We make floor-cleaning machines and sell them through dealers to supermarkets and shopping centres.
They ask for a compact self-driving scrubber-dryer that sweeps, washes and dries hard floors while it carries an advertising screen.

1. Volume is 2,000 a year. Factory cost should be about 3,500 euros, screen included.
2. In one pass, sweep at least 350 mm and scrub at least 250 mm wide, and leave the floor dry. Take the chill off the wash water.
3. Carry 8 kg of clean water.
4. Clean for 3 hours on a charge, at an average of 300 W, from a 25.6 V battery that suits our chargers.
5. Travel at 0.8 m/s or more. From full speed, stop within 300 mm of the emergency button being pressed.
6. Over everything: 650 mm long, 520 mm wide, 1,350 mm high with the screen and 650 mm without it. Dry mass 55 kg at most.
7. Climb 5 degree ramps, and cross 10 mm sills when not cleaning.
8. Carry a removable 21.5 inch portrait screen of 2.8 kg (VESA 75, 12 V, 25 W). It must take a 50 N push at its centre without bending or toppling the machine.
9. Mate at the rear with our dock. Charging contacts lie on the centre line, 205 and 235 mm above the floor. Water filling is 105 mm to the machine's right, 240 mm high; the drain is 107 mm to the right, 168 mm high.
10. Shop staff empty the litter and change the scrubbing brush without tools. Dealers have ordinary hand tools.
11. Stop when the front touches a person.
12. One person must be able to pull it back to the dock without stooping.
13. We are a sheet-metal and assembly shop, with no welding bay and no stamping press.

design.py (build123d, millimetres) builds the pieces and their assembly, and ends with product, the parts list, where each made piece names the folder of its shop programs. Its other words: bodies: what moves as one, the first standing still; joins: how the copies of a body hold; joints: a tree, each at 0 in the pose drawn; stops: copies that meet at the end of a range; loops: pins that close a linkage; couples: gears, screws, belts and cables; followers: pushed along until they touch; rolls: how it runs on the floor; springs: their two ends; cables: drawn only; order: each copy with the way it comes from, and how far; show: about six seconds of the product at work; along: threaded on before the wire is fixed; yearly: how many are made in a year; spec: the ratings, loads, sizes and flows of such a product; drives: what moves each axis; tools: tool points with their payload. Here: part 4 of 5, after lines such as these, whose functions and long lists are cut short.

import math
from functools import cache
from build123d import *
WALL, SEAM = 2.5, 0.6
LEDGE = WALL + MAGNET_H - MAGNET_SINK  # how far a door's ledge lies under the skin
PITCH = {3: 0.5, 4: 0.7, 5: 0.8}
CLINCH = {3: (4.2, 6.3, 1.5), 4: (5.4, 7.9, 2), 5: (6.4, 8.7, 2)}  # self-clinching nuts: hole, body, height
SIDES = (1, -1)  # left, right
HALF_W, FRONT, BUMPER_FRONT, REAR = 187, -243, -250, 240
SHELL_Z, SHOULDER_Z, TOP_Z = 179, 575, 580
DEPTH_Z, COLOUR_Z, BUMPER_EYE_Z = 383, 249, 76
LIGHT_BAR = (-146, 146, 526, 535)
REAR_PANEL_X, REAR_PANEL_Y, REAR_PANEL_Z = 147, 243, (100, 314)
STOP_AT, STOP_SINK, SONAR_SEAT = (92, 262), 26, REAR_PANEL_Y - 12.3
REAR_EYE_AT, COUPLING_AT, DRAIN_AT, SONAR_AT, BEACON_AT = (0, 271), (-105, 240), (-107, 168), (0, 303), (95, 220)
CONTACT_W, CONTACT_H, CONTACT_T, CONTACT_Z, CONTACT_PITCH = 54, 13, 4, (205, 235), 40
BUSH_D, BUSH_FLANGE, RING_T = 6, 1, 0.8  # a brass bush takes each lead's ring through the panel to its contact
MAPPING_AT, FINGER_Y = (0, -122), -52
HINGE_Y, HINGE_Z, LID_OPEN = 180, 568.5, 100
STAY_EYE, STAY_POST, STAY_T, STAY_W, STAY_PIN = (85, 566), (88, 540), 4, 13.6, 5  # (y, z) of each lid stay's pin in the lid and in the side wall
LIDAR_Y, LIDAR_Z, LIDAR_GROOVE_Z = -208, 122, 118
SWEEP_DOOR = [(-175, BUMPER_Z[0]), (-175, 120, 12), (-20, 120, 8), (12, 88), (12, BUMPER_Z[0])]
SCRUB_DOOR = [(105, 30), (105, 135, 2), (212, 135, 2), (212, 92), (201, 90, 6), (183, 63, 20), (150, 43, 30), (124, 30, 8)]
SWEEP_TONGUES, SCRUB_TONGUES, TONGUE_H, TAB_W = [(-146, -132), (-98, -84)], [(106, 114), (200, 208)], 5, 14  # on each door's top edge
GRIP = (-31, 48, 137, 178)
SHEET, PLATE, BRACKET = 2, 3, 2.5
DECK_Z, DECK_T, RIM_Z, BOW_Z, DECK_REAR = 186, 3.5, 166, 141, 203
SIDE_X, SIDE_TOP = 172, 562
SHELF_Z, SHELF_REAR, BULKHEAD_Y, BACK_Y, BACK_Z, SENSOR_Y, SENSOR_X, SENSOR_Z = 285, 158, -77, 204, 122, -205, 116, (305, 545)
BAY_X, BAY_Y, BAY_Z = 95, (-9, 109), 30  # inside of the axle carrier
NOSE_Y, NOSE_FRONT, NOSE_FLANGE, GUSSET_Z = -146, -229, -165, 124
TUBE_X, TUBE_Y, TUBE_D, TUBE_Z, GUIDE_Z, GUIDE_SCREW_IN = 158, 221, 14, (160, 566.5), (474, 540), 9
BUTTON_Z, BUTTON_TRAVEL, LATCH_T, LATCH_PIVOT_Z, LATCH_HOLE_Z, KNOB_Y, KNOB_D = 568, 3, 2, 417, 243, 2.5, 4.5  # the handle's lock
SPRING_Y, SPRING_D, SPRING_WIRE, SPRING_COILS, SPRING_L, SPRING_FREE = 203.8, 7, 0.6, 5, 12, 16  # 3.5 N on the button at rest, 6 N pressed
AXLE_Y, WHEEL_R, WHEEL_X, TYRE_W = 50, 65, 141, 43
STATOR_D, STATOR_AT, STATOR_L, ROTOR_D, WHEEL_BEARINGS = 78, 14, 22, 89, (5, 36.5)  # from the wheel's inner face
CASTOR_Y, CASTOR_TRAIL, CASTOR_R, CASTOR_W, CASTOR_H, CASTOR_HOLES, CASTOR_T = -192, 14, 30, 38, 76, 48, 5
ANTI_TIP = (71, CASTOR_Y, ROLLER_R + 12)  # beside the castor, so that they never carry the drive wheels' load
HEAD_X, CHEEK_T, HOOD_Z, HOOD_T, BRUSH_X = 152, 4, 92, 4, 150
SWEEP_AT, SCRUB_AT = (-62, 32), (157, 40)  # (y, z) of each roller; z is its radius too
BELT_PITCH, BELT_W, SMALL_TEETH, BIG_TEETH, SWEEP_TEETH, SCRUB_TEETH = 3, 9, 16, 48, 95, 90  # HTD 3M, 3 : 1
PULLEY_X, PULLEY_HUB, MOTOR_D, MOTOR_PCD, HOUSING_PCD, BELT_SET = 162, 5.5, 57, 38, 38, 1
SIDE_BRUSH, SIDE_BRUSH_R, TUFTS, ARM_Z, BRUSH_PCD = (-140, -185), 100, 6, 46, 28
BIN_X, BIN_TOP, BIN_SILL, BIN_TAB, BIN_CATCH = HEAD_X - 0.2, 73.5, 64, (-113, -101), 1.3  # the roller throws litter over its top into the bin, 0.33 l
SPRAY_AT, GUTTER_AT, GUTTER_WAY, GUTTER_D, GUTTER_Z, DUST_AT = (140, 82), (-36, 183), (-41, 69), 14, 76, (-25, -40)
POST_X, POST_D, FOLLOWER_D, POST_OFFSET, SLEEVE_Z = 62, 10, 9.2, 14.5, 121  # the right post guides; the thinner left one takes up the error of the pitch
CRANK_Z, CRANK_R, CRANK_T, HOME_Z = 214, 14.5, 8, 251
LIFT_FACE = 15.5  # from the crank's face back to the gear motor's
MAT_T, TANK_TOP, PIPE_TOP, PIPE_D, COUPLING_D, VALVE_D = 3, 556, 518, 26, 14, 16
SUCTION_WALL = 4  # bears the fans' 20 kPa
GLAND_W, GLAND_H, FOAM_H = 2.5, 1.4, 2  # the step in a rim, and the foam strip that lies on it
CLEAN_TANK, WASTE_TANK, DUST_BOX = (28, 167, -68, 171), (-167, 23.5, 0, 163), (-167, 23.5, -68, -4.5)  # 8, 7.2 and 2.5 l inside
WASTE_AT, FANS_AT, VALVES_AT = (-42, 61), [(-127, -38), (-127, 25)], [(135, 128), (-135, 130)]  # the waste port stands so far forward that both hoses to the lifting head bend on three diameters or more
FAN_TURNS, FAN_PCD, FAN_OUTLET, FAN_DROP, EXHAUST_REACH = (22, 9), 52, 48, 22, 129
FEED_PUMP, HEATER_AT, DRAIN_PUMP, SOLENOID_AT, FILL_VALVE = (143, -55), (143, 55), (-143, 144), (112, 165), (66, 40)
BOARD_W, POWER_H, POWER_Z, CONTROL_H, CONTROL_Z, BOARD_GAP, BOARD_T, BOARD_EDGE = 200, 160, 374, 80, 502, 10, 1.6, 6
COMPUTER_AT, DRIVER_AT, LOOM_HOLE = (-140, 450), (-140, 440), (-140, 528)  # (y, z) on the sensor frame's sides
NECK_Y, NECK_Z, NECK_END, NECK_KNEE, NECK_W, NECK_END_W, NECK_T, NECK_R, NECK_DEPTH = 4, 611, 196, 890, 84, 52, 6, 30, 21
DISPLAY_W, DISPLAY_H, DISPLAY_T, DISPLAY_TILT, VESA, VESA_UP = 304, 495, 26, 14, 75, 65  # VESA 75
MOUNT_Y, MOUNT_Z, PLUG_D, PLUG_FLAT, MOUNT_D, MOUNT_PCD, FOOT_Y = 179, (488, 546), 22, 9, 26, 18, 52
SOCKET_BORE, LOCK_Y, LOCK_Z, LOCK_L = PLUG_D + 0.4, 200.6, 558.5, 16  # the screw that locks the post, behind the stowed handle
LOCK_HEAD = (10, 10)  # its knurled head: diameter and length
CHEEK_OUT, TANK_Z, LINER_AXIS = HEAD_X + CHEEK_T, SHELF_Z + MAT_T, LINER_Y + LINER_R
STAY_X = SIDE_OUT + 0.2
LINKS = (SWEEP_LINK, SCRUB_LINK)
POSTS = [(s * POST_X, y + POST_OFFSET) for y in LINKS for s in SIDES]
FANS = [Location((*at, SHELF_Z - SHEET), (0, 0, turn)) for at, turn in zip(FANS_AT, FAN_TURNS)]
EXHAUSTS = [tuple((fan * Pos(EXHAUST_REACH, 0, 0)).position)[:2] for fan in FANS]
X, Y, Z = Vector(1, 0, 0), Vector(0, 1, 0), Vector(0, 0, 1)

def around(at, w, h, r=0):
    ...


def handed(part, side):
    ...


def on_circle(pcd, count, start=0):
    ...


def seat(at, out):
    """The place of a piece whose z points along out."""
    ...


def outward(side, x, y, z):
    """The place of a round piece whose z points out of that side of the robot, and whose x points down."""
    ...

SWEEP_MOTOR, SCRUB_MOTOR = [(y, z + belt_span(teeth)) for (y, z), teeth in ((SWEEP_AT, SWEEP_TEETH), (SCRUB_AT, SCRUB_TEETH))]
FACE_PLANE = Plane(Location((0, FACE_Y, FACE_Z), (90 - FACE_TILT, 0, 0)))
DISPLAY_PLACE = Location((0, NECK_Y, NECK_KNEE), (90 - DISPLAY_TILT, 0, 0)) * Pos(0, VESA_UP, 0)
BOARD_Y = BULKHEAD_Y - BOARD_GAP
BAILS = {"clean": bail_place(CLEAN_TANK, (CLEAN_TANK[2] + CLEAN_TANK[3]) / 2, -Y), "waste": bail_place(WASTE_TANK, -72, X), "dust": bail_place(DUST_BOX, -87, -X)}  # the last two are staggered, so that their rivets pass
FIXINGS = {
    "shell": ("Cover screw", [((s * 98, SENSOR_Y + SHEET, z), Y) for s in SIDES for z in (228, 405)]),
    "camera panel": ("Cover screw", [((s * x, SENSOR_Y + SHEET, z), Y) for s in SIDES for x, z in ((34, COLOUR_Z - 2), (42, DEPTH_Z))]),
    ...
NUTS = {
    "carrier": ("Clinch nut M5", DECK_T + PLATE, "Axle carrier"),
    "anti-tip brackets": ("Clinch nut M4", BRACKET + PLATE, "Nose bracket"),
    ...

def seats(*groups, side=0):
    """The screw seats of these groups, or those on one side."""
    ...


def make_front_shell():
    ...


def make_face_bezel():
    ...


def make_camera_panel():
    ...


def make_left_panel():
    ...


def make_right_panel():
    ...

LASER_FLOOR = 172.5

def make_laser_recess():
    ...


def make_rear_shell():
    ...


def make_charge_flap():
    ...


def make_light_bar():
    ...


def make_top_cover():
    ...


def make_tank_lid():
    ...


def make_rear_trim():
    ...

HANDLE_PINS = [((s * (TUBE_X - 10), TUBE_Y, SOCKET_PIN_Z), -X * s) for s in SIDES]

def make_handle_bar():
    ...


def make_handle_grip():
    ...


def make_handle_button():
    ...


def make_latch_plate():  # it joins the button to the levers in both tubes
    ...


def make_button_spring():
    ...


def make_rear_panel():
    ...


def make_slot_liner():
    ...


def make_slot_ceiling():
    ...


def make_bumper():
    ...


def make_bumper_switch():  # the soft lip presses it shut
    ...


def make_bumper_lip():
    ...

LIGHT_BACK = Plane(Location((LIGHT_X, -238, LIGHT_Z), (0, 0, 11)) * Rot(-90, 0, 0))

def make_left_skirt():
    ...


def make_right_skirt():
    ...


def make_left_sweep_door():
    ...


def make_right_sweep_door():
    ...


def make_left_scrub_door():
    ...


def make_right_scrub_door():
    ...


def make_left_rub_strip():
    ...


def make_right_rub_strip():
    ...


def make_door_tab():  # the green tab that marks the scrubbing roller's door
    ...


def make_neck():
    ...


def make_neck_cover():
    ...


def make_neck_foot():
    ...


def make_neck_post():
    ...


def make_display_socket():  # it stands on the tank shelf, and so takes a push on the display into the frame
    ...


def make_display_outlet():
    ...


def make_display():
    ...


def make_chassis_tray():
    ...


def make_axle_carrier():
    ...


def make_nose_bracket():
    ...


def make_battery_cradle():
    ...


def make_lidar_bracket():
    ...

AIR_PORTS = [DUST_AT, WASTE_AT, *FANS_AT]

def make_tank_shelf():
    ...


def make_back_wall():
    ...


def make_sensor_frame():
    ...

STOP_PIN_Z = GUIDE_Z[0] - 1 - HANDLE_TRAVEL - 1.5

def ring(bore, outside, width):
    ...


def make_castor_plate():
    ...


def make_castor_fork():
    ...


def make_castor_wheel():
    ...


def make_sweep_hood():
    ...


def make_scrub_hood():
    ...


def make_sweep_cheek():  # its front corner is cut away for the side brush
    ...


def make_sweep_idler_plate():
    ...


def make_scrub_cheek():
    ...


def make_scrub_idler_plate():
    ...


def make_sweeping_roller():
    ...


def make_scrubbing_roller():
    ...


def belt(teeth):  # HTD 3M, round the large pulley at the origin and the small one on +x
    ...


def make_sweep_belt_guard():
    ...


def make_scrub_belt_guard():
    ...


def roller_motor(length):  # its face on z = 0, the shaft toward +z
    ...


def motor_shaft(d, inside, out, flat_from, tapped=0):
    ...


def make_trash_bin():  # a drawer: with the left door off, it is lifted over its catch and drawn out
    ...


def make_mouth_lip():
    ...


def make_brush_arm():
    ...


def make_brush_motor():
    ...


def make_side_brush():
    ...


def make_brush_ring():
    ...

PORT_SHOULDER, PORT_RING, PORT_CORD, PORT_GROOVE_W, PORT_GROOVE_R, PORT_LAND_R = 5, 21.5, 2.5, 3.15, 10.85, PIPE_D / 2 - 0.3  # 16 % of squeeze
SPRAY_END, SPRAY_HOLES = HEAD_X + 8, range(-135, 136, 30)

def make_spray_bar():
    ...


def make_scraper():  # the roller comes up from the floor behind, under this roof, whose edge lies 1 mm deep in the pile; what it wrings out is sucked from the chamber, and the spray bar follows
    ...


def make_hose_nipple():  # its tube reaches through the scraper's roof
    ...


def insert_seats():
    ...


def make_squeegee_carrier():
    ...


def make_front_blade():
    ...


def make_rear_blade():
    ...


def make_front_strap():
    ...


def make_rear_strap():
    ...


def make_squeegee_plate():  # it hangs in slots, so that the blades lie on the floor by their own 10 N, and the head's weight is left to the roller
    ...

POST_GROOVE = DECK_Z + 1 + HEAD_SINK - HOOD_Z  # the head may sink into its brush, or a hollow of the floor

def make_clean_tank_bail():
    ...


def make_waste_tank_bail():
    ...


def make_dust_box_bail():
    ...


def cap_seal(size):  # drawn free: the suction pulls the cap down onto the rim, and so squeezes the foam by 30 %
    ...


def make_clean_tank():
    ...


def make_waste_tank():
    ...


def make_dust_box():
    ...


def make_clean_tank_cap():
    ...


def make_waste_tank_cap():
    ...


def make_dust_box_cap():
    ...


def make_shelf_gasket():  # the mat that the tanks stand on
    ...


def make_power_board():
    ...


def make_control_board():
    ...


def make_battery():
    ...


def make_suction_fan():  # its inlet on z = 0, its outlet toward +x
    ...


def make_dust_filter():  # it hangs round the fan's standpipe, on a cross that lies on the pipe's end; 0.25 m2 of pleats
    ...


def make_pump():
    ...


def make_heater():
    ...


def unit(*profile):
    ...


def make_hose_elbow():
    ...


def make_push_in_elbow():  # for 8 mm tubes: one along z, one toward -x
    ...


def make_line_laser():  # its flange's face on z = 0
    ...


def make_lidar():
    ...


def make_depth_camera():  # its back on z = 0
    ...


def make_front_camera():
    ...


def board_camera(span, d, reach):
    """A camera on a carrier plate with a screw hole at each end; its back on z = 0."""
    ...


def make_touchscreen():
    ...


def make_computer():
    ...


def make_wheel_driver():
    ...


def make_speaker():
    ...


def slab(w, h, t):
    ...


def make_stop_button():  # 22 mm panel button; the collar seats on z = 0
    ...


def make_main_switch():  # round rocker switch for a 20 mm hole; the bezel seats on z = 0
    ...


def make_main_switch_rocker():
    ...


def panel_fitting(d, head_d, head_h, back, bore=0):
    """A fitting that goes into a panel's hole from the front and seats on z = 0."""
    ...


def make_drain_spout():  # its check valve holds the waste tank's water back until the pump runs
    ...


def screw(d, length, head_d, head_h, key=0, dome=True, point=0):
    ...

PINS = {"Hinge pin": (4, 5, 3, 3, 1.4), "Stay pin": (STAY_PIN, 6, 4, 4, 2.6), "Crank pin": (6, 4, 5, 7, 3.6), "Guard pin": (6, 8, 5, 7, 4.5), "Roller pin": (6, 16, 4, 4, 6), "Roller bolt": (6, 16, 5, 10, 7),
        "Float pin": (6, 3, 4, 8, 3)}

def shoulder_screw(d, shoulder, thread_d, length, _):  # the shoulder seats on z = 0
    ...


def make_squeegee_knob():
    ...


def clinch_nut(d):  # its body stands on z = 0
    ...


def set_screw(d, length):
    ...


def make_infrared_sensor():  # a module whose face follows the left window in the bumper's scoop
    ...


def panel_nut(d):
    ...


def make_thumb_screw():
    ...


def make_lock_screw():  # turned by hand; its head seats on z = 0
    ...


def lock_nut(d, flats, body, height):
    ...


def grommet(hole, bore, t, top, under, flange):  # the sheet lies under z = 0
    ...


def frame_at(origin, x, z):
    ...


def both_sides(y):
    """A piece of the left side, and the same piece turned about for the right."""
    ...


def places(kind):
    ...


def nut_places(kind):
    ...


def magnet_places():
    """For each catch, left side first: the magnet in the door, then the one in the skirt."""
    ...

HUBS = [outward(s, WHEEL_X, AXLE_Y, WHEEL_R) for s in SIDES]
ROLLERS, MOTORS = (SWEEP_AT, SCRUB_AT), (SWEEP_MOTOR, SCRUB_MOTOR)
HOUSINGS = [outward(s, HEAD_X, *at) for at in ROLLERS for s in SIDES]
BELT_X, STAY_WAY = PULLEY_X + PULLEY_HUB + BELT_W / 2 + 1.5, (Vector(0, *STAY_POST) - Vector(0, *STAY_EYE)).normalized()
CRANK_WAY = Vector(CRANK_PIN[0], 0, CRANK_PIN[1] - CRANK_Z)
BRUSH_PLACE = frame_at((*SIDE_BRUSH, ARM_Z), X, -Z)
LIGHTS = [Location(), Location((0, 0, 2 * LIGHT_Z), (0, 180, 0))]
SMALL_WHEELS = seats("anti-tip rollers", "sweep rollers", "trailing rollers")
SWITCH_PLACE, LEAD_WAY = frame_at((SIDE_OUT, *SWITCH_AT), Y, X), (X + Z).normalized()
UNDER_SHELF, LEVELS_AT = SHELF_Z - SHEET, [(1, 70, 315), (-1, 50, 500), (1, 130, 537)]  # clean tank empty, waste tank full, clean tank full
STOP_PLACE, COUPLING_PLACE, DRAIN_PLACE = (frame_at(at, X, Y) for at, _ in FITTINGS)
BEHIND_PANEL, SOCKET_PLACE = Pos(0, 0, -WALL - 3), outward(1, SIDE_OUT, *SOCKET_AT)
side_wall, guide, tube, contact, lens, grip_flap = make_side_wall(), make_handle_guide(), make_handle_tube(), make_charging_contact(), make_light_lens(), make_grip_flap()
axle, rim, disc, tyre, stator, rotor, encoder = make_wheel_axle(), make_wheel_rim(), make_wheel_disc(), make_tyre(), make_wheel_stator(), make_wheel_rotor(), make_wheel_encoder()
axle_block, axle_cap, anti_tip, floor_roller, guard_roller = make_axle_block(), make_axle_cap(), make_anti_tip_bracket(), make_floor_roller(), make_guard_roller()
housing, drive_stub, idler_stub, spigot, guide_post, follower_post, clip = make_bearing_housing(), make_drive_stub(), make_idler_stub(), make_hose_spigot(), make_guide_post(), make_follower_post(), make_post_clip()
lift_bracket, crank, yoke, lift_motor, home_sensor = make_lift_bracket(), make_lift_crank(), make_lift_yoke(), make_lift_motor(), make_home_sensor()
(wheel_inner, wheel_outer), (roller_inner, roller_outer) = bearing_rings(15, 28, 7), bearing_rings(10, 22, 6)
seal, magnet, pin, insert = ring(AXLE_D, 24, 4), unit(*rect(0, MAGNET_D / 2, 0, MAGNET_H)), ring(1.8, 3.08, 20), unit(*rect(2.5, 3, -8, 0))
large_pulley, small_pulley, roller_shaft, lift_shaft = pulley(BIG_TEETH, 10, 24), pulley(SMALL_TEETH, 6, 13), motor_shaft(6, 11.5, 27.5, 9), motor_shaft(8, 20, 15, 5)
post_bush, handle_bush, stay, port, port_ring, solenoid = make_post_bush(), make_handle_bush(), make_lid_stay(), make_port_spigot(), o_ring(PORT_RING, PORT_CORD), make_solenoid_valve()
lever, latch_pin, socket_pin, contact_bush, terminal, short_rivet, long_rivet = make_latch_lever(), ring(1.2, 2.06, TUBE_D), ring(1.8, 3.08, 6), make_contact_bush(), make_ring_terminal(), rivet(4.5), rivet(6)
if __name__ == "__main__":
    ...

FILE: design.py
    fan, pump, depth_camera, led, antenna, level = make_suction_fan(), make_pump(), make_depth_camera(), slab(24, 44, 3), slab(14, 80, 1), slab(30, 18, 4)
    tank_valve = unit((3, -1.5), (11, -1.5), (11, 0), (VALVE_D / 2, 0), (VALVE_D / 2, 10), (7, 10), (7, 24), (3, 24))
    tank_coupling = unit((2, -24), (3.25, -24), (3.25, -8), (COUPLING_D / 2, -8), (COUPLING_D / 2, 0), (9, 0), (9, 1.2), (2.95, 1.2), (2.95, 14), (2.4, 15), (2, 15))
    cover_screw, long_cover_screw, strap_screw = screw(3.5, 12, 6.6, 2.9, point=2.8), screw(3.5, 13, 6.6, 2.9, point=2.8), screw(2.9, 13, 5.5, 2.4, point=2.3)
    short_screw, frame_screw, long_frame_screw, mount_screw, hood_screw = (screw(4, length, 7.6, 2.2, 2.5) for length in (6, 8, 10, 12, 16))
    board_screw, small_screw, long_small_screw, ceiling_screw = (screw(3, length, 5.6, 2.4) for length in (6, 8, 12, 14))
    chassis_screw, plug_screw, block_screw = (screw(5, length, 9.5, 2.75, 3) for length in (10, 12, 16))
    hinge_pin, stay_pin, crank_pin, guard_pin, roller_pin, roller_bolt, float_pin = (shoulder_screw(*sizes) for sizes in PINS.values())
    clinch_3, clinch_4, clinch_5 = map(clinch_nut, CLINCH)
    lock_3, lock_4, lock_5 = lock_nut(3, 5.5, 2.4, 4), lock_nut(4, 7, 3.2, 5), lock_nut(5, 8, 4.7, 6.2)
    cap_screw, valve_nut, coupling_nut, standoff = screw(5, 16, 8.5, 5, 4, dome=False), panel_nut(VALVE_D), panel_nut(COUPLING_D), ring(3, CLINCH[3][0], BOARD_GAP + SHEET)
    thumb_screw, knob, long_set_screw, short_set_screw, crank_screw = make_thumb_screw(), make_squeegee_knob(), set_screw(3, 8), set_screw(3, 4), set_screw(4, 8)
    assembly = Compound(children=[
        make_chassis_tray(),  # Chassis tray-1
        make_axle_carrier(),  # Axle carrier-1
        make_nose_bracket(),  # Nose bracket-1
        make_lidar_bracket(),  # Lidar bracket-1
        make_battery_cradle(),  # Battery cradle-1
        *[Pos(s * (SIDE_X + SHEET / 2), 0, 0) * side_wall for s in SIDES],  # Side wall
        make_tank_shelf(),  # Tank shelf-1
        make_back_wall(),  # Back wall-1
        make_sensor_frame(),  # Sensor frame-1
        outward(1, SENSOR_X, *LOOM_HOLE) * handle_bush,  # Cable bush-1
        make_front_shell(),  # Front shell-1
        make_face_bezel(),  # Face bezel-1
        make_camera_panel(),  # Camera panel-1
        make_left_panel(),  # Left panel-1
        make_right_panel(),  # Right panel-1
        make_laser_recess(),  # Laser recess-1
        make_rear_shell(),  # Rear shell-1
        make_charge_flap(),  # Charge flap-1
        make_light_bar(),  # Light bar-1
        make_top_cover(),  # Top cover-1
        make_tank_lid(),  # Tank lid-1
        *[frame_at((s * STAY_X, *STAY_EYE), STAY_WAY, X * s) * stay for s in SIDES],  # Lid stay
        make_rear_trim(),  # Rear trim-1
        make_rear_panel(),  # Rear panel-1
        *[frame_at((0, REAR_PANEL_Y, z), X, Y) * contact for z in CONTACT_Z],  # Charging contact
        *[seat((CONTACT_PITCH / 2, REAR_PANEL_Y, z), -Y) * contact_bush for z in CONTACT_Z],  # Contact bush
        *[frame_at(p - out * RING_T, LEAD_WAY, out) * terminal for p, out in seats("contact leads")],  # Ring terminal
        make_slot_liner(),  # Slot liner-1
        make_slot_ceiling(),  # Slot ceiling-1
        make_bumper(),  # Bumper-1
        make_bumper_lip(),  # Bumper lip-1
        make_bumper_switch(),  # Bumper switch-1
        *[place * lens for place in LIGHTS],  # Light lens
        make_left_skirt(),  # Left skirt-1
        make_right_skirt(),  # Right skirt-1
        make_left_sweep_door(),  # Left sweep door-1
        make_right_sweep_door(),  # Right sweep door-1
        make_left_scrub_door(),  # Left scrub door-1
        make_right_scrub_door(),  # Right scrub door-1
        *[place * grip_flap for place in both_sides((GRIP[0] + GRIP[1]) / 2)],  # Grip flap
        make_left_rub_strip(),  # Left rub strip-1
        make_right_rub_strip(),  # Right rub strip-1
        make_door_tab(),  # Door tab-1
        *[place * magnet for place in magnet_places()],  # Magnet
        make_handle_bar(),  # Handle bar-1
        make_handle_grip(),  # Handle grip-1
        make_handle_button(),  # Handle button-1
        *[Pos(s * TUBE_X, TUBE_Y, 0) * tube for s in SIDES],  # Handle tube
        *[Pos(s * TUBE_X, 0, 0) * guide for s in SIDES],  # Handle guide
        *[seat((s * TUBE_X, TUBE_Y, z), way) * handle_bush for s in SIDES for z, way in zip(GUIDE_Z, (-Z, Z))],  # Handle bush
        *[seat((s * (TUBE_X - 10), TUBE_Y, STOP_PIN_Z), X * s) * pin for s in SIDES],  # Handle pin
        *[seat(Vector(p) - out * 0.4, -out) * socket_pin for p, out in HANDLE_PINS],  # Socket pin
        make_latch_plate(),  # Latch plate-1
        *[Pos(s * TUBE_X, TUBE_Y, 0) * lever for s in SIDES],  # Latch lever
        *[seat((s * TUBE_X - TUBE_D / 2, TUBE_Y, LATCH_PIVOT_Z), X) * latch_pin for s in SIDES],  # Latch pin
        seat((0, SPRING_Y, BUTTON_Z), Y) * make_button_spring(),  # Button spring-1
        make_display_socket(),  # Display socket-1
        Pos(0, MOUNT_Y, MOUNT_Z[0]) * make_display_outlet(),  # Display outlet-1
        Pos(0, MOUNT_Y, SHELF_Z) * grommet(12, 8, SHEET, 16, 16, 2),  # Grommet-1
        Pos(0, MOUNT_Y, NECK_Z + NECK_T) * grommet(8.2, 6.5, NECK_T, 10.2, 8.9, 1),  # Neck grommet-1
        Pos(0, MOUNT_Y, MOUNT_Z[0] + 6) * ring(6.1, 8.96, 14),  # Display plug-1
        Pos(0, MOUNT_Y, MOUNT_Z[1]) * make_neck_post(),  # Neck post-1
        seat((0, LOCK_Y, LOCK_Z), Y) * make_lock_screw(),  # Lock screw-1
        make_neck(),  # Neck-1
        make_neck_cover(),  # Neck cover-1
        Pos(0, FOOT_Y, TOP_Z) * make_neck_foot(),  # Neck foot-1
        DISPLAY_PLACE * make_display(),  # Display-1
        *[place * axle_block for place in both_sides(AXLE_Y)],  # Axle block
        *[place * axle_cap for place in both_sides(AXLE_Y)],  # Axle cap
        *[hub * axle for hub in HUBS],  # Wheel axle
        *[hub * stator for hub in HUBS],  # Wheel stator
        *[hub * encoder for hub in HUBS],  # Wheel encoder
        *[hub * rotor for hub in HUBS],  # Wheel rotor
        *[hub * rim for hub in HUBS],  # Wheel rim
        *[hub * disc for hub in HUBS],  # Wheel disc
        *[hub * tyre for hub in HUBS],  # Tyre
        *[hub * Pos(0, 0, 0.5) * seal for hub in HUBS],  # Wheel seal
        *[hub * Pos(0, 0, z) * wheel_inner for hub in HUBS for z in WHEEL_BEARINGS],  # Wheel bearing inner
        *[hub * Pos(0, 0, z) * wheel_outer for hub in HUBS for z in WHEEL_BEARINGS],  # Wheel bearing outer
        Pos(0, CASTOR_Y, CASTOR_H) * make_castor_plate(),  # Castor plate-1
        Pos(0, CASTOR_Y, CASTOR_H) * make_castor_fork(),  # Castor fork-1
        outward(1, 0, CASTOR_Y + CASTOR_TRAIL, CASTOR_R) * make_castor_wheel(),  # Castor wheel-1
        *[place * anti_tip for place in both_sides(ANTI_TIP[1])],  # Anti-tip bracket
        *[seat(p, out) * floor_roller for p, out in SMALL_WHEELS],  # Floor roller
        *[seat(p, out) * guard_roller for p, out in seats("guard rollers")],  # Guard roller
        make_sweep_hood(),  # Sweep hood-1
        make_sweep_cheek(),  # Sweep cheek-1
        make_sweep_idler_plate(),  # Sweep idler plate-1
        make_scrub_hood(),  # Scrub hood-1
        make_scrub_cheek(),  # Scrub cheek-1
        make_scrub_idler_plate(),  # Scrub idler plate-1
        *[place * housing for place in HOUSINGS],  # Bearing housing
        *[place * Pos(0, 0, 0.5) * roller_inner for place in HOUSINGS],  # Roller bearing inner
        *[place * Pos(0, 0, 0.5) * roller_outer for place in HOUSINGS],  # Roller bearing outer
        *[outward(-1, BRUSH_X, *at) * drive_stub for at in ROLLERS],  # Drive stub
        *[outward(1, BRUSH_X, *at) * idler_stub for at in ROLLERS],  # Idler stub
        outward(1, 0, *SWEEP_AT) * make_sweeping_roller(),  # Sweeping roller-1
        outward(1, 0, *SCRUB_AT) * make_scrubbing_roller(),  # Scrubbing roller-1
        *[outward(-1, PULLEY_X, *at) * large_pulley for at in ROLLERS],  # Large pulley
        *[outward(-1, PULLEY_X, *at) * small_pulley for at in MOTORS],  # Small pulley
        *[seat((-PULLEY_X - PULLEY_HUB / 2, y, z - 12.5), -Z) * long_set_screw for y, z in ROLLERS],  # Long set screw
        *[seat((-PULLEY_X - PULLEY_HUB / 2, y, z - 6.25), -Z) * short_set_screw for y, z in MOTORS],  # Short set screw
        frame_at((-BELT_X, *SWEEP_AT), Z, X) * belt(SWEEP_TEETH),  # Sweep belt-1
        frame_at((-BELT_X, *SCRUB_AT), Z, X) * belt(SCRUB_TEETH),  # Scrub belt-1
        make_sweep_belt_guard(),  # Sweep belt guard-1
        make_scrub_belt_guard(),  # Scrub belt guard-1
        outward(-1, HEAD_X, *SWEEP_MOTOR) * roller_motor(55),  # Sweep motor-1
        outward(-1, HEAD_X, *SWEEP_MOTOR) * roller_shaft,  # Sweep motor shaft-1
        outward(-1, HEAD_X, *SCRUB_MOTOR) * roller_motor(72),  # Scrub motor-1
        outward(-1, HEAD_X, *SCRUB_MOTOR) * roller_shaft,  # Scrub motor shaft-1
        make_trash_bin(),  # Trash bin-1
        make_mouth_lip(),  # Mouth lip-1
        make_brush_arm(),  # Brush arm-1
        BRUSH_PLACE * make_brush_motor(),  # Brush motor-1
        BRUSH_PLACE * motor_shaft(6, 11.5, 22, 6, tapped=3),  # Brush motor shaft-1
        Pos(*SIDE_BRUSH, 0) * make_side_brush(),  # Side brush-1
        Pos(*SIDE_BRUSH, 17) * make_brush_ring(),  # Brush ring-1
        *[seat((*at, z), way) * spigot for at, z, way in ((DUST_AT, HOOD_Z, Z), (DUST_AT, UNDER_SHELF, -Z), *((at, BAY_Z + PLATE, Z) for at in EXHAUSTS))],  # Hose spigot
        Pos(0, *SPRAY_AT) * make_spray_bar(),  # Spray bar-1
        outward(1, SPRAY_END - 8, *SPRAY_AT) * make_push_in_elbow(),  # Push-in elbow-1
        Pos(*GUTTER_AT, HOOD_Z) * make_hose_nipple(),  # Hose nipple-1
        make_scraper(),  # Scraper-1
        make_squeegee_plate(),  # Squeegee plate-1
        make_squeegee_carrier(),  # Squeegee carrier-1
        *[seat(p, out) * insert for p, out in [*insert_seats(), ((0, LOCK_Y, LOCK_Z), Y)]],  # Insert
        make_front_blade(),  # Front blade-1
        make_rear_blade(),  # Rear blade-1
        make_front_strap(),  # Front strap-1
        make_rear_strap(),  # Rear strap-1
        *[Pos(x, y, HOOD_Z) * guide_post for x, y in POSTS if x < 0],  # Guide post
        *[Pos(x, y, HOOD_Z) * follower_post for x, y in POSTS if x > 0],  # Follower post
        *[Pos(x, y, HOOD_Z + POST_GROOVE + 0.05) * clip for x, y in POSTS],  # Post clip
        *[seat((x, y, z), way) * post_bush for z, way in ((DECK_Z, Z), (SLEEVE_Z, -Z)) for x, y in POSTS],  # Post bush
        *[Pos(0, y, 0) * lift_bracket for y in LINKS],  # Lift bracket
        *[frame_at((0, y - LIFT_FACE, CRANK_Z), -X, Y) * lift_motor for y in LINKS],  # Lift motor
        *[frame_at((0, y - LIFT_FACE, CRANK_Z), -CRANK_WAY, Y) * lift_shaft for y in LINKS],  # Lift motor shaft
        *[frame_at((0, y, CRANK_Z), CRANK_WAY, Y) * crank for y in LINKS],  # Lift crank
        *[seat(Vector(0, y - CRANK_T / 2, CRANK_Z) - CRANK_WAY.normalized() * 11, -CRANK_WAY) * crank_screw for y in LINKS],  # Crank screw
        *[Pos(0, y, 0) * yoke for y in LINKS],  # Lift yoke
        *[frame_at((0, y - LIFT_FACE + BRACKET, HOME_Z), -X, Y) * home_sensor for y in LINKS],  # Home sensor
        make_shelf_gasket(),  # Shelf gasket-1
        make_clean_tank(),  # Clean tank-1
        make_waste_tank(),  # Waste tank-1
        make_dust_box(),  # Dust box-1
        make_clean_tank_cap(),  # Clean tank cap-1
        make_waste_tank_cap(),  # Waste tank cap-1
        make_dust_box_cap(),  # Dust box cap-1
        BAILS["clean"][0].location * make_clean_tank_bail(),  # Clean tank bail-1
        BAILS["waste"][0].location * make_waste_tank_bail(),  # Waste tank bail-1
        BAILS["dust"][0].location * make_dust_box_bail(),  # Dust box bail-1
        *[Pos(*at, TANK_Z) * tank_valve for at in VALVES_AT],  # Tank valve
        *[Pos(*at, TANK_Z + wall) * valve_nut for at, wall in zip(VALVES_AT, (WALL, SUCTION_WALL))],  # Tank valve nut
        *[Pos(*at, SHELF_Z) * tank_coupling for at in VALVES_AT],  # Tank coupling
        *[seat((*at, UNDER_SHELF), -Z) * coupling_nut for at in VALVES_AT],  # Tank coupling nut
        *[Pos(*at, SHELF_Z) * port for at in AIR_PORTS],  # Port spigot
        *[Pos(*at, SHELF_Z + PORT_SHOULDER + PORT_GROOVE_W / 2) * port_ring for at in AIR_PORTS],  # Port O-ring
        cap_seal(WASTE_TANK),  # Waste tank seal-1
        cap_seal(DUST_BOX),  # Dust box seal-1
        Pos(*FANS_AT[1], PIPE_TOP) * unit((12.75, -10), (17, -10), (17, 28), (10.5, 28), (10.5, 0), (12.75, 0)),  # Float valve-1
        Pos(*FANS_AT[0], PIPE_TOP) * make_dust_filter(),  # Dust filter-1
        *[outward(s, SIDE_X - 4, y, z) * level for s, y, z in LEVELS_AT],  # Level sensor

        Pos(*WASTE_AT, UNDER_SHELF) * make_hose_elbow(),  # Hose elbow-1
        *[place * fan for place in FANS],  # Suction fan
        *[Pos(*at, DECK_Z) * pump for at in (FEED_PUMP, DRAIN_PUMP)],  # Pump
        Pos(*HEATER_AT, DECK_Z) * make_heater(),  # Heater-1
        *[Pos(*at, DECK_Z) * solenoid for at in (SOLENOID_AT, FILL_VALVE)],  # Solenoid valve
        make_battery(),  # Battery-1
        frame_at((0, BOARD_Y, POWER_Z), X, -Y) * make_power_board(),  # Power board-1
        frame_at((0, BOARD_Y, CONTROL_Z), X, -Y) * make_control_board(),  # Control board-1
        outward(-1, SENSOR_X, *DRIVER_AT) * make_wheel_driver(),  # Wheel driver-1
        outward(1, SENSOR_X, *COMPUTER_AT) * make_computer(),  # Computer-1
        FACE_PLANE.location * make_touchscreen(),  # Touchscreen-1
        frame_at((0, SENSOR_Y, 446), X, -Y) * make_speaker(),  # Speaker-1
        Pos(0, LIDAR_Y, LIDAR_Z) * make_lidar(),  # Lidar-1
        *[frame_at((0, y, z), X, -Y) * depth_camera for y, z in ((SENSOR_Y, DEPTH_Z), (NOSE_FRONT, BUMPER_EYE_Z))],  # Depth camera
        frame_at((0, SENSOR_Y, COLOUR_Z), X, -Y) * make_front_camera(),  # Front camera-1
        Pos(*MAPPING_AT, 562) * board_camera(46, 13.6, 16),  # Mapping camera-1
        frame_at((REAR_EYE_AT[0], 226, REAR_EYE_AT[1]), X, Y) * board_camera(42, 12, 9),  # Rear camera-1
        outward(-1, LASER_FLOOR - WALL, 22, 295) * make_line_laser(),  # Line laser-1
        frame_at((SONAR_AT[0], SONAR_SEAT, SONAR_AT[1]), X, Y) * panel_fitting(8.2, 9.6, 2, 12),  # Reversing sensor-1
        make_infrared_sensor(),  # Left infrared sensor-1
        handed(make_infrared_sensor(), -1),  # Right infrared sensor-1
        *[place * LIGHT_BACK.location * led for place in LIGHTS],  # Fill light
        frame_at((0, REAR - WALL - 1.5, sum(LIGHT_BAR[2:]) / 2), X, -Y) * slab(280, 8, 1.6),  # Light strip-1
        *[outward(s, HALF_W - WALL - 1, -20, 520) * antenna for s in SIDES],  # Antenna
        STOP_PLACE * make_stop_button(),  # Stop button-1
        STOP_PLACE * BEHIND_PANEL * panel_nut(22),  # Stop button nut-1
        COUPLING_PLACE * panel_fitting(20, 34, 6, 22, 8),  # Fill coupling-1
        COUPLING_PLACE * BEHIND_PANEL * panel_nut(20),  # Fill coupling nut-1
        DRAIN_PLACE * make_drain_spout(),  # Drain spout-1
        DRAIN_PLACE * BEHIND_PANEL * panel_nut(12),  # Drain spout nut-1
        SOCKET_PLACE * panel_fitting(16, 20, 7, 16, 8),  # Charging socket-1
        SOCKET_PLACE * Pos(0, 0, -SHEET - 3) * panel_nut(16),  # Charging socket nut-1
        SWITCH_PLACE * make_main_switch(),  # Main switch-1
        SWITCH_PLACE * make_main_switch_rocker(),  # Main switch rocker-1
        *[place * cover_screw for place in places("Cover screw")],  # Cover screw
        *[place * long_cover_screw for place in places("Long cover screw")],  # Long cover screw
        *[place * strap_screw for place in places("Strap screw")],  # Strap screw
        *[place * short_screw for place in places("Short screw")],  # Short screw
        *[place * frame_screw for place in places("Frame screw")],  # Frame screw
        *[place * long_frame_screw for place in places("Long frame screw")],  # Long frame screw
        *[place * mount_screw for place in places("Mount screw")],  # Mount screw
        *[place * hood_screw for place in places("Hood screw")],  # Hood screw
        *[place * board_screw for place in places("Board screw")],  # Board screw
        *[place * small_screw for place in places("Small screw")],  # Small screw
        *[place * long_small_screw for place in places("Long small screw")],  # Long small screw
        *[place * ceiling_screw for place in places("Ceiling screw")],  # Ceiling screw
        *[place * chassis_screw for place in places("Chassis screw")],  # Chassis screw
        *[place * block_screw for place in places("Block screw")],  # Block screw
        *[place * cap_screw for place in places("Cap screw")],  # Cap screw
        *[place * plug_screw for place in places("Plug screw")],  # Plug screw
        *[place * thumb_screw for place in places("Thumb screw")],  # Thumb screw
        *[place * knob for place in places("Squeegee knob")],  # Squeegee knob
        *[place * standoff for place in places("Standoff")],  # Standoff
        *[place * hinge_pin for place in places("Hinge pin")],  # Hinge pin
        *[place * stay_pin for place in places("Stay pin")],  # Stay pin
        *[place * crank_pin for place in places("Crank pin")],  # Crank pin
        *[place * guard_pin for place in places("Guard pin")],  # Guard pin
        *[place * roller_pin for place in places("Roller pin")],  # Roller pin
        *[place * roller_bolt for place in places("Roller bolt")],  # Roller bolt
        *[place * float_pin for place in places("Float pin")],  # Float pin
        *[place * short_rivet for place in places("Short rivet")],  # Short rivet
        *[place * long_rivet for place in places("Rivet")],  # Rivet
        *[place * clinch_3 for place in nut_places("Clinch nut M3")],  # Clinch nut M3
        *[place * clinch_4 for place in nut_places("Clinch nut M4")],  # Clinch nut M4
        *[place * clinch_5 for place in nut_places("Clinch nut M5")],  # Clinch nut M5
        *[place * clinch_4 for place in nut_places("Stainless clinch nut M4")],  # Stainless clinch nut M4
        *[place * lock_3 for place in nut_places("Lock nut M3")],  # Lock nut M3
        *[place * lock_4 for place in nut_places("Lock nut M4")],  # Lock nut M4
        *[place * lock_5 for place in nut_places("Lock nut M5")],  # Lock nut M5
    ])


# ---------------------------------------------------------------- the pieces

LIGHT, DARK, BLACK = "#c9cdd0 plastic", "#38393c plastic", "#141416 plastic"
GREEN, BLUE, ZINC, ALLOY, STAINLESS = "#7ac143 plastic", "#2f86c8 plastic", "zinc steel", "aluminium", "stainless steel"
MADE = {
    ("PC-ABS", LIGHT): ["Front shell", "Left panel", "Right panel", "Rear shell", "Charge flap", "Handle bar", "Handle button", "Neck cover", "Slot ceiling"],
    ("PC-ABS", DARK): ["Camera panel", "Laser recess", "Rear trim", "Rear panel", "Slot liner", "Bumper", "Left skirt", "Right skirt", "Left sweep door", "Right sweep door", "Left scrub door",
                       "Right scrub door", "Grip flap", "Neck foot", "Hose spigot", "Port spigot", "Sweep belt guard", "Scrub belt guard"],
    ("PC-ABS", "#232326 plastic"): ["Face bezel", "Top cover", "Tank lid", "Handle grip"],
    ("PC-ABS", GREEN): ["Door tab"],
    ("PC", "#f4f8ff plastic"): ["Light lens"],
    ("PC", "#4cc8f4 plastic"): ["Light bar"],
    ("PA6-GF30", DARK): ["Chassis tray", "Squeegee carrier", "Bearing housing"],
    ("acetal (POM)", DARK): ["Floor roller", "Guard roller"],
    ("PP", "#d8dde0 plastic"): ["Clean tank", "Clean tank cap"],
    ("PP", "#5b5e63 plastic"): ["Waste tank", "Waste tank cap", "Dust box", "Dust box cap", "Trash bin"],
    ("TPU", DARK): ["Bumper lip", "Left rub strip", "Right rub strip", "Mouth lip"],
    ("rubber NR", "black rubber"): ["Tyre"],
    ("rubber NR", BLUE): ["Front blade", "Rear blade"],
    ("rubber EPDM", "black rubber"): ["Shelf gasket"],
    ("galvanised steel DX51D", ZINC): ["Side wall", "Axle carrier", "Nose bracket", "Lift bracket", "Tank shelf", "Handle guide", "Lid stay", "Battery cradle"],
    ("structural steel S355", "#2a2a2d paint"): ["Neck", "Squeegee plate"],
    ("steel DC01", "#2a2a2d paint"): ["Brush arm", "Anti-tip bracket", "Back wall", "Sensor frame", "Lidar bracket"],
    ("stainless steel 304", STAINLESS): ["Axle cap", "Lift crank", "Lift yoke", "Scraper", "Spray bar", "Brush ring", "Latch lever", "Button spring", "Clean tank bail", "Waste tank bail", "Dust box bail"],
    ("stainless steel 304", "#2a2a2d paint"): ["Front strap", "Rear strap", "Sweep cheek", "Sweep idler plate", "Scrub cheek", "Scrub idler plate"],
    ("stainless steel 303", STAINLESS): ["Wheel axle", "Drive stub", "Idler stub", "Guide post", "Follower post"],
    ("aluminium 5052-H32", ALLOY): ["Latch plate"],
    ("aluminium 6063-T6", "#2a2a2d paint"): ["Sweep hood", "Scrub hood"],
    ("aluminium 6063-T6", ALLOY): ["Axle block", "Display socket"],
    ("structural steel S355", ZINC): ["Handle tube"],
    ("aluminium 6061-T6", "#2a2a2d paint"): ["Neck post"],
    ("aluminium A356", ALLOY): ["Wheel rim"],
    ("aluminium A380", ALLOY): ["Wheel disc"],
    ("brass C260", "nickel"): ["Charging contact"],
    ("FR4", "#1c6b3a plastic"): ["Power board", "Control board"],
}
FASTENERS = {  # stainless A2, blackened
    "Cover screw": "TAPPING 3.5x12", "Long cover screw": "TAPPING 3.5x13", "Strap screw": "TAPPING 2.9x13", "Short screw": "ISO7380 M4x6", "Frame screw": "ISO7380 M4x8", "Long frame screw": "ISO7380 M4x10",
    "Mount screw": "ISO7380 M4x12", "Hood screw": "ISO7380 M4x16", "Board screw": "ISO7045 M3x6", "Small screw": "ISO7045 M3x8", "Long small screw": "ISO7045 M3x12", "Ceiling screw": "ISO7045 M3x14",
    "Chassis screw": "ISO7380 M5x10", "Plug screw": "ISO7380 M5x12", "Block screw": "ISO7380 M5x16", "Cap screw": "ISO4762 M5x16", "Long set screw": "ISO4026 M3x8", "Short set screw": "ISO4026 M3x4",
    "Crank screw": "ISO4026 M4x8", **{f"Lock nut M{d}": f"ISO10511 M{d}" for d in (3, 4, 5)}, "Post clip": "DIN6799 8",
}
STANDARD = {
    **{f"Clinch nut M{d}": f"CLINCH M{d}" for d in CLINCH}, "Standoff": "STANDOFF M3x12", "Magnet": "MAGNET 8x2.5", "Insert": "INSERT M5x8",
    "Wheel bearing inner": "BEARING 6902", "Wheel bearing outer": "BEARING 6902", "Roller bearing inner": "BEARING 6900", "Roller bearing outer": "BEARING 6900",  # sealed, stainless
}


def thread(male, d, spots, start, end, pitch=None):
    return [{"male": male, "d": d, "pitch": pitch or PITCH[d], "from": [x, y, start], "to": [x, y, end]} for x, y, *_ in spots]


def stud(d, start, end, pitch=None):
    return thread(True, d, [(0, 0)], start, end, pitch)


def tapped(d, spots, start, end, pitch=None):
    return thread(False, d, spots, start, end, pitch)


def bought(name, material, finish, grams, threads=()):
    return {"bought": name, "material": material, "finish": finish, "grams": grams, **({"threads": threads} if threads else {})}


def pulley_thread(bore, hub):
    return [{"male": False, "d": 3, "pitch": PITCH[3], "from": [hub / 2, 0, PULLEY_HUB / 2], "to": [bore / 2, 0, PULLEY_HUB / 2]}]


CASTOR, HUB_MOTOR = "swivel castor 60 mm, polyurethane tread, plate 60 x 60 tapped M5", "frameless outrunner motor 89 x 22, 24 V 150 W, 5 N m"
SWEEP_DRIVE, SCRUB_DRIVE = (f"brushless motor 57 mm with built-in driver, 24 V {watts} W, 3000 rpm" for watts in (50, 120))
BRUSH_DRIVE, LIFT_DRIVE = "planetary gear motor 36 mm, 24 V 12 W, 150 rpm", "worm gear motor 58 x 40, 24 V 12 W, 10 rpm, self-locking, with open-collector Hall pulse output"
MAIN_SWITCH = "snap-in rocker switch for a 20 mm hole, on-off, 10 A at 30 V DC"
UNITS = {
    "Wheel stator": bought(HUB_MOTOR, "steel", "copper", 820),
    "Wheel rotor": bought(HUB_MOTOR, "steel", "blackened steel", 180),
    "Wheel encoder": bought("Hall and magnetic encoder ring, 5 V, 4096 counts", "FR4", "#1c6b3a plastic", 14),
    "Wheel seal": bought("rotary shaft seal 15 x 24 x 4, NBR", "rubber NBR", "black rubber", 3),
    "Castor plate": bought(CASTOR, "steel", ZINC, 140, tapped(5, around((0, 0), CASTOR_HOLES, CASTOR_HOLES), 0, -CASTOR_T)),
    "Castor fork": bought(CASTOR, "steel", ZINC, 130),
    "Castor wheel": bought(CASTOR, "PA6", DARK, 110),
    "Sweep motor": bought(SWEEP_DRIVE, "aluminium", "#2a2a2d paint", 560, tapped(4, on_circle(MOTOR_PCD, 4, 45), 0, -7)),
    "Sweep motor shaft": bought(SWEEP_DRIVE, "steel", "steel", 9),
    "Scrub motor": bought(SCRUB_DRIVE, "aluminium", "#2a2a2d paint", 820, tapped(4, on_circle(MOTOR_PCD, 4, 45), 0, -7)),
    "Scrub motor shaft": bought(SCRUB_DRIVE, "steel", "steel", 9),
    "Brush motor": bought(BRUSH_DRIVE, "steel", "steel", 230, tapped(3, on_circle(BRUSH_PCD, 4, 45), 0, -6)),
    "Brush motor shaft": bought(BRUSH_DRIVE, "steel", "steel", 8, tapped(3, [(0, 0)], 22, 12)),
    "Lift motor": bought(LIFT_DRIVE, "zinc", ZINC, 370, tapped(4, [(x, s * 15) for x in (-35, 13) for s in SIDES], 0, -6.5)),
    "Lift motor shaft": bought(LIFT_DRIVE, "steel", "steel", 14),
    "Large pulley": bought("timing pulley HTD 3M, 48 teeth, bore 10", "aluminium", ALLOY, 55, pulley_thread(10, 24)),
    "Small pulley": bought("timing pulley HTD 3M, 16 teeth, bore 6", "aluminium", ALLOY, 6, pulley_thread(6, 13)),
    "Sweep belt": bought("timing belt HTD 285-3M-9", "rubber", "black rubber", 7),
    "Scrub belt": bought("timing belt HTD 270-3M-9", "rubber", "black rubber", 7),
    "Sweeping roller": bought("roller brush 64 x 300, rubber vanes and nylon bristles", "rubber", "#c8281e plastic", 310),
    "Scrubbing roller": bought("microfibre mop roller 80 x 300", "felt", "#2fb5b5 plastic", 420),
    "Side brush": bought("side brush 200 mm, six nylon tufts", "PA6", BLACK, 24),
    "Post bush": bought("flanged composite bush 10 x 12 x 9, flange 18, bronze-backed", "bronze", "bronze", 3),
    "Handle bush": bought("slit clip bearing 14 x 16 for 2 mm sheet, flange 20, plastic", "acetal (POM)", BLACK, 0.5) | {"flexible": True},
    "Cable bush": bought("slit snap bush for a 16 mm hole, bore 14, 2 mm sheet, nylon", "PA6", BLACK, 0.4) | {"flexible": True},
    "Grommet": bought("rubber grommet for a 12 mm hole, 12 x 8, 2 mm panel", "rubber", "black rubber", 0.95) | {"flexible": True},
    "Neck grommet": bought("rubber cable sleeve for an 8.2 mm hole, bore 6.5, 6 mm plate", "rubber", "black rubber", 0.3) | {"flexible": True},
    "Main switch": bought(MAIN_SWITCH, "PA6", BLACK, 4.1),
    "Main switch rocker": bought(MAIN_SWITCH, "PC", BLACK, 1.6),
    "Bumper switch": bought("ribbon switch 12 x 1.5, 405 long, normally open, 5 N, self-adhesive", "PVC", BLACK, 12),
    "Ring terminal": bought("insulated ring terminal for M3 and 2.5 mm2, 27 A", "copper", "tin", 0.68),
    "Contact bush": bought("flanged spacer 3.2 x 6 x 3.5, flange 9, brass", "brass", "nickel", 0.9),
    "Left infrared sensor": bought("infrared docking receiver 5 V, left", "PC", "#08080a plastic", 1.5),
    "Right infrared sensor": bought("infrared docking receiver 5 V, right", "PC", "#08080a plastic", 1.5),
    "Handle pin": bought("slotted spring pin ISO 8752 3 x 20", "stainless steel", STAINLESS, 0.7),
    "Socket pin": bought("slotted spring pin ISO 8752 3 x 6", "stainless steel", STAINLESS, 0.2),
    "Latch pin": bought("slotted spring pin ISO 8752 2 x 14", "stainless steel", STAINLESS, 0.25),
    "Thumb screw": bought("knurled thumb screw M4 x 16, with collar, head 16 x 9.5", "stainless steel", STAINLESS, 9, stud(4, 0, -16)),
    "Lock screw": bought(f"knurled thumb screw M5 x {LOCK_L}, head {LOCK_HEAD[0]} x {LOCK_HEAD[1]}", "stainless steel", STAINLESS, 8, stud(5, 0, -LOCK_L)),
    "Squeegee knob": bought("wing knob M5 x 10", "PA6", GREEN, 8, stud(5, 0, -10)),
    **{name: bought(f"low-head shoulder screw {d} x {shoulder}, M{m} x {length}", "stainless steel", STAINLESS, grams, stud(m, 0, -length)) for name, (d, shoulder, m, length, grams) in PINS.items()},
    "Suction fan": bought("brushless wet suction fan with built-in driver, 24 V 120 W, 20 kPa", "PA6-GF30", DARK, 290, tapped(3, on_circle(FAN_PCD, 2, -45), 0, -6)),
    "Pump": bought("diaphragm pump 24 V 6 W, 0.8 l/min, 90 C", "PP", BLACK, 120),
    "Heater": bought("flow heater 24 V 150 W with 85 C thermostat and 120 C thermal fuse", "stainless steel", STAINLESS, 320),
    "Solenoid valve": bought("solenoid valve 24 V 3 W, 6 mm barbs", "PP", BLACK, 75),
    "Tank valve": bought("self-closing tank valve M16 x 1 with sealing washer and strainer, 6 mm", "acetal (POM)", LIGHT, 6, stud(VALVE_D, 0.5, 10, 1)),
    "Tank coupling": bought("probe for the tank valve M14 x 1, with O-ring and 6 mm barb", "brass", "nickel", 16, stud(COUPLING_D, -0.5, -8, 1)),
    **{f"{name} seal": bought(f"closed-cell EPDM foam strip {GLAND_W} x {FOAM_H}, spliced to a ring of {length}", "foam", "black rubber", 1) for name, length in (("Waste tank", 666), ("Dust box", 467))},
    "Float valve": bought("float shut-off for a 25 mm pipe", "PP", LIGHT, 20),
    "Dust filter": bought("pleated filter cartridge H12, 62 x 42 x 150, for a 28 mm pipe", "PP", "white plastic", 80),
    "Hose elbow": bought("hose elbow 25 mm with flange and 14 mm branch", "PVC", DARK, 14),
    "Hose nipple": bought("angled hose nipple 14 mm with collar and dip tube", "PVC", DARK, 3),
    "Push-in elbow": bought("push-in elbow for 8 mm tube", "acetal (POM)", BLACK, 6),
    "Battery": bought("LiFePO4 battery pack 25.6 V 35 Ah with protection board and thermistor", "ABS", BLACK, 7800),
    "Wheel driver": bought("two-axis brushless servo driver 24 V, 2 x 20 A peak, CAN", "aluminium", "#2a2a2d paint", 300),
    "Computer": bought("vision computer 12 V 15 W with heat sink, Wi-Fi, Bluetooth and 4G", "aluminium", "#2a2a2d paint", 340, tapped(3, around((0, 0), 110, 60), 0, 6)),
    "Touchscreen": bought("7 inch touchscreen with cover glass, 5 V 3 W", "glass", "#08080a plastic", 240),
    "Display": bought("21.5 inch advertising display with player, 12 V 25 W, VESA 75", "ABS", "#0c0c0e plastic", 2800, tapped(4, around((0, 0), VESA, VESA), 0, 8)),
    "Display outlet": bought("blind-mating power socket 12 V 3 A", "PA6", BLACK, 6),
    "Display plug": bought("blind-mating power plug 12 V 3 A", "brass", "nickel", 4),
    "Speaker": bought("speaker 4 ohm 3 W, boxed", "ABS", BLACK, 30, tapped(3, [(28, 0), (-28, 0)], 0, 6)),
    "Lidar": bought("2D lidar 5 V 2 W, 360 degrees, 20 m", "ABS", "#2c2438 plastic", 130, tapped(3, [(14, 0), (-14, 0)], 0, 6)),
    "Depth camera": bought("RGBD camera, USB 5 V 2 W", "aluminium", "#08080a plastic", 60, tapped(3, [(20, 13), (-20, 13)], 0, 7)),
    "Front camera": bought("colour camera, USB 5 V 1 W", "ABS", "#08080a plastic", 22, tapped(3, [(20, 0), (-20, 0)], 0, 6)),
    "Mapping camera": bought("wide-angle mapping camera on a carrier plate, USB 5 V 1 W", "ABS", "#08080a plastic", 18),
    "Rear camera": bought("colour camera on a carrier plate, USB 5 V 1 W", "ABS", "#08080a plastic", 16),
    "Line laser": bought("line laser edge sensor 5 V 0.5 W, class 1", "ABS", "#08080a plastic", 8),
    "Reversing sensor": bought("infrared distance sensor 5 V 0.2 W", "ABS", BLACK, 3),
    "Home sensor": bought("inductive proximity switch 5 V, block form, 4 mm range", "ABS", BLACK, 6, tapped(3, [(0, 0)], 0, 6)),
    "Level sensor": bought("capacitive level sensor 5 V, self-adhesive", "ABS", BLACK, 5),
    "Fill light": bought("LED module white 24 V 1 W", "aluminium", "white plastic", 8),
    "Light strip": bought("LED strip RGB 5 V 2 W, 280 mm", "FR4", "white plastic", 7),
    "Antenna": bought("self-adhesive antenna 0.7 to 5.8 GHz", "FR4", BLACK, 2),
    "Stop button": bought("compact sealed stop switch for a 22 mm hole, latching red mushroom, 2 NC contacts", "PA6", "#d3201c plastic", 40, stud(22, -1, -12, 1)),
    "Fill coupling": bought("self-closing dock water coupling M20 x 1", "acetal (POM)", BLACK, 16, stud(20, -1, -12, 1)),
    "Drain spout": bought("bulkhead drain fitting M12 x 1 with spring check valve, opens at 0.1 bar, side inlet for 8 mm tube", "acetal (POM)", BLACK, 5, stud(12, -1, -7, 1)),
    "Charging socket": bought("circular charging socket M16 x 1, 2 pins, 30 V 15 A", "zinc", "nickel", 16, stud(16, -0.5, -12, 1)),
    **{f"{name} nut": bought(f"thin panel nut M{d} x 1", "brass", "nickel", d / 5, tapped(d, [(0, 0)], 0, 3, 1)) for name, d in (("Stop button", 22), ("Fill coupling", 20), ("Drain spout", 12), ("Charging socket", 16), ("Tank valve", VALVE_D), ("Tank coupling", COUPLING_D))},
}


def folder(name):
    return name.lower().replace(" ", "_").replace("-", "_")


# ---------------------------------------------------------------- names of copies, and the order of assembly


def each(piece, *numbers):
    return [f"{piece}-{n}" for n in numbers]


def first(*pieces):
    return [f"{piece}-1" for piece in pieces]


def fixings(*groups, side=0):
    """The screws of these groups, or those on one side: each copy's name and the way its head looks."""
    count, found = {}, []
    for group, (piece, spots) in FIXINGS.items():
        for p, out in spots:
            count[piece] = count.get(piece, 0) + 1
            if group in groups and Vector(p).X * side >= 0:
                found.append((f"{piece}-{count[piece]}", out))
    return found


def screws(*groups, side=0):
    return [name for name, _ in fixings(*groups, side=side)]


def nuts(*groups, side=0):
    """The nuts of these groups, or those on one side: each copy's name, the way it looks, and the copy that it is clinched into."""
    count, found = {}, []
    for group, (piece, _, sheet) in NUTS.items():
        for p, out in seats(group):
            count[piece] = count.get(piece, 0) + 1
            if group in groups and p.X * side >= 0:
                found.append((f"{piece}-{count[piece]}", -out, sheet and f"{sheet}-{2 if p.X < 0 and sheet in ('Side wall', 'Handle guide') else 1}"))
    return found


def put(copies, way=None, travel=30):
    copies = [copies] if isinstance(copies, str) else copies
    return {"put": copies, **({"from": list(way.normalized()), "travel": travel} if way else {})}


def put_each_way(copies, travel):
    ways = {}
    for name, out, *_ in copies:
        ways.setdefault(tuple(out), []).append(name)
    return [put(names, Vector(way), travel) for way, names in ways.items()]


def fasten(*groups, side=0, travel=20):
    return put_each_way(fixings(*groups, side=side), travel)


def fit_nuts(*groups, side=0, travel=10):
    return put_each_way(nuts(*groups, side=side), travel)


def nuts_from_below(*groups):
    """Nuts inside the tray's rim."""
    return [{"put": [name], "path": [list(out * 8), [0, 0, -60]]} for name, out, _ in nuts(*groups)]


def bench(name, steps, way, travel):
    """Steps that are done aside, and the way their group then goes in."""
    return [{"group": name, "steps": steps}, put(f"@{name}", way, travel)]


def bearing(kind, n):
    return [f"{kind} bearing inner-{n}", f"{kind} bearing outer-{n}"]


def wheel_steps(n, s):
    out = X * s
    rim_steps = [put(f"Wheel rim-{n}"), put(f"Tyre-{n}", -out, 50), put(f"Wheel seal-{n}", -out), put(bearing("Wheel", 2 * n - 1), out, 50), put(f"Wheel rotor-{n}", out, 40)]
    motor = [put(f"Wheel axle-{n}"), put(f"Wheel stator-{n}", out, 40), put(f"Wheel encoder-{n}", -out, 50), *bench(f"rim {n}", rim_steps, -out, 80),
             *bench(f"disc {n}", [put(f"Wheel disc-{n}"), put(bearing("Wheel", 2 * n), -out)], out, 20), *fasten("discs", side=s)]
    return [put(f"Axle block-{n}", out, 50), *fasten("blocks", side=s), *bench(f"wheel {n}", motor, -Z, 140), put(f"Axle cap-{n}", -Z), *fasten("caps", side=s)]


def head_steps(name, n):
    """What both heads share: the hood, then the drive with the roller, and last the guard with the idler side."""
    head, (idler, drive), roller = name.title(), (2 * n - 1, 2 * n), ("Sweeping roller-1", "Scrubbing roller-1")[n - 1]
    cheek_steps = [put(f"{head} cheek-1"), *bench(f"housing {drive}", [put(f"Bearing housing-{drive}"), put(bearing("Roller", drive), X)], -X, 15), *fasten(f"{name} housings", side=-1),
                   put(f"Drive stub-{n}", X, 40), put(first(f"{head} motor", f"{head} motor shaft"), X, 40), *fasten(f"{name} motor"),
                   put([f"Large pulley-{n}", f"Small pulley-{n}"], -X), put([f"Long set screw-{n}", f"Short set screw-{n}"], -Z, 12), {"put": [f"{head} belt-1"], "in_place": "wound"}]  # slipped on with the motor slack in its slots
    idler_steps = [put(f"{head} idler plate-1"), *bench(f"housing {idler}", [put(f"Bearing housing-{idler}"), put(bearing("Roller", idler), -X)], X, 15), *fasten(f"{name} housings", side=1), put(f"Idler stub-{n}", -X)]
    guard = [put(f"{head} belt guard-1", -X), *fasten(f"{name} guard", travel=30)]
    hood = [put(f"{head} hood-1"), put([f"Guide post-{n}", f"Follower post-{n}"], Z), *fasten(f"{name} posts"), put(f"Lift yoke-{n}", Z), *fasten(f"{name} yoke")]
    return hood, [*bench(f"{name} drive", cheek_steps, -X, 90), *fasten(f"{name} cheek"), put(roller, X, 320)], [*guard, *bench(f"{name} idler", idler_steps, X, 40), *fasten(f"{name} idler")]


def sweep_steps():
    hood, drive, idler = head_steps("sweep", 1)
    brush = [put("Brush arm-1", -Y), *fasten("brush arm"), put(first("Brush motor", "Brush motor shaft"), Z, 40), *fasten("brush motor"), put("Side brush-1", -Z), put("Brush ring-1", -Z), *fasten("side brush")]
    return [*hood, put("Hose spigot-1", Z), put("Mouth lip-1", -Z), *fasten("mouth lip"), *drive, *idler,
            put(each("Floor roller", 3, 4, 5), X), put("Floor roller-6", -X), *fasten("sweep rollers", travel=30), *brush, {"put": ["Trash bin-1"], "path": [[0, 0, BIN_CATCH + 0.3], [330, 0, 0]]}]


def scrub_steps():
    hood, drive, idler = head_steps("scrub", 2)
    squeegee = [put("Squeegee carrier-1"), put(each("Insert", 1, 2, 3, 4), Z, 15), put("Front blade-1", -Y, 40), put("Front strap-1", -Y, 40), *fasten("front strap"), put("Rear blade-1", Y, 40), put("Rear strap-1", Y, 40),
                *fasten("rear strap"), put(each("Guard roller", 1, 2), Z), *fasten("guard rollers")]
    scraper = [{"group": "scraper", "steps": [put("Scraper-1"), *fit_nuts("squeegee plate")]}, {"put": ["@scraper"], "path": [[0, -15, 0], [0, 0, -40]]}]
    return [*hood, *scraper, put("Hose nipple-1", Z, 40), put("Squeegee plate-1", Y), *fasten("squeegee plate"),
            put("Floor roller-7", X), put("Floor roller-8", -X), *fasten("trailing rollers", travel=30), *fit_nuts("trailing rollers"), *drive, put("Spray bar-1", X, 330), *fasten("spray bar"), put("Push-in elbow-1", X), *idler, *bench("squeegee", squeegee, -Z, 120), *fasten("squeegee")]


def lift_steps(name, n):
    return [put(f"Lift bracket-{n}", Z), *fasten(f"{name} lift foot"), put([f"Lift motor-{n}", f"Lift motor shaft-{n}"], -Y), *fasten(f"{name} lift motor"), put(f"Lift crank-{n}", Y), put(f"Crank screw-{n}", -CRANK_WAY, 12),
            put(f"Home sensor-{n}", Y), *fasten(f"{name} home sensor")]


CATCHES = [(leaf, f"{hand} skirt-1") for n, hand in ((1, "Left"), (2, "Right")) for leaf in (f"{hand} sweep door-1", f"{hand} scrub door-1", f"Grip flap-{n}") for _ in range(2)]
INFRARED_SENSORS = first("Left infrared sensor", "Right infrared sensor")
FLAP_CATCHES = each("Magnet", 2 * len(CATCHES) + 1, 2 * len(CATCHES) + 2)


def magnets(holder):
    return [f"Magnet-{2 * k + 1 + pair.index(holder)}" for k, pair in enumerate(CATCHES) if holder in pair]


def skirt_steps(hand, s):
    out, band = X * s, f"{hand} skirt-1"
    steps = [put(band), put(magnets(band), -out, 8), put(f"{hand} rub strip-1", out + Y * 0.3, 50)] + [put("Door tab-1", out)] * (s > 0)
    return [*bench(f"{hand} skirt", steps, out, 80), *fasten("skirts", side=s)]


def wall_steps(n, s):
    out = X * s
    steps = [put(f"Side wall-{n}"), *fit_nuts("lid", "stay posts", side=s), put(f"Lid stay-{n}", out), *fasten("stay posts", side=s)] + [put("Charging socket-1", out), put("Charging socket nut-1", -out), put(first("Main switch", "Main switch rocker"), out)] * (s > 0)
    return bench(f"wall {n}", steps, Z, 100)


def lid_steps():
    pins = [(group, s, [[-s * 12, 0, 0], *([[0, HINGE_Y - y, 0]] if y != HINGE_Y else []), [0, 0, -8], [s * (12 - SIDE_X), 0, 0], [0, 0, 70]]) for group, y in (("stay eyes", STAY_EYE[0]), ("lid", HINGE_Y)) for s in SIDES]
    return [put("Tank lid-1", Z, 40), *({"put": screws(group, side=s), "path": path} for group, s, path in pins)]


def panel_steps(hand, n, s):
    out = X * s
    steps = [put(f"{hand} panel-1"), put(f"Antenna-{n}", -out)] + [put("Laser recess-1", -out), put("Line laser-1", -out)] * (s < 0)
    return [*bench(f"{hand} panel", steps, out, 60), *fasten("side panels", side=s, travel=12), put([f"Level sensor-{k}" for k, at in enumerate(LEVELS_AT, 1) if at[0] == s], -out)]


def door_steps():
    """A door goes up into its opening at a slant, and swings shut onto its magnets."""
    steps = []
    for k, leaf in enumerate(dict.fromkeys(leaf for leaf, _ in CATCHES)):
        s, outline = SIDES[k // 3], (SWEEP_DOOR, SCRUB_DOOR, None)[k % 3]
        group, way_in = bench(leaf.lower(), [put(leaf), put(magnets(leaf), -X * s, 8)], X * s, 30)
        swung = outline and {"put": way_in["put"], "turn": {"at": [s * (HALF_W - LEDGE), 0, outline[1][1]], "axis": list(-Y * s), "angle": 7}, "path": [[0, 0, -TONGUE_H - 1], [s * 30, 0, 0]]}
        steps += [group, swung or way_in]
    return steps


def anti_tip_steps(n, s):
    steps = [put(f"Anti-tip bracket-{n}"), put(f"Floor roller-{n}", -X * s), *fasten("anti-tip rollers", side=s, travel=30), *fit_nuts("anti-tip rollers", side=s)]
    return [*bench(f"anti-tip {n}", steps, -Z, 30), *fasten("anti-tip brackets", side=s)]


def tube_steps(n):
    lever = {"put": [f"Latch lever-{n}"], "turn": {"at": [0, TUBE_Y, LATCH_PIVOT_Z], "axis": list(X), "angle": 1.58}, "path": [[0, 0, 340]]}
    return bench(f"tube {n}", [put(f"Handle tube-{n}"), lever, put([f"Latch pin-{n}", f"Handle pin-{n}"], X)], -Z, 100)


def handle_steps():
    latch = {"group": "latch", "steps": [put("Latch plate-1"), put("Button spring-1", -Y)]}
    bar = [put("Handle bar-1"), latch, {"put": ["@latch"], "path": [[0, -BUTTON_TRAVEL, 0], [0, 0, 30]]}, put("Handle button-1", Y)]
    pins = [{"put": [f"Socket pin-{n}"], "path": [[-s * 7, 0, 0], [0, -13, 0], [0, 0, 40]]} for n, s in enumerate(SIDES, 1)]
    return [*bench("handle", bar, Z, 50), *pins, put("Handle grip-1", Z)]
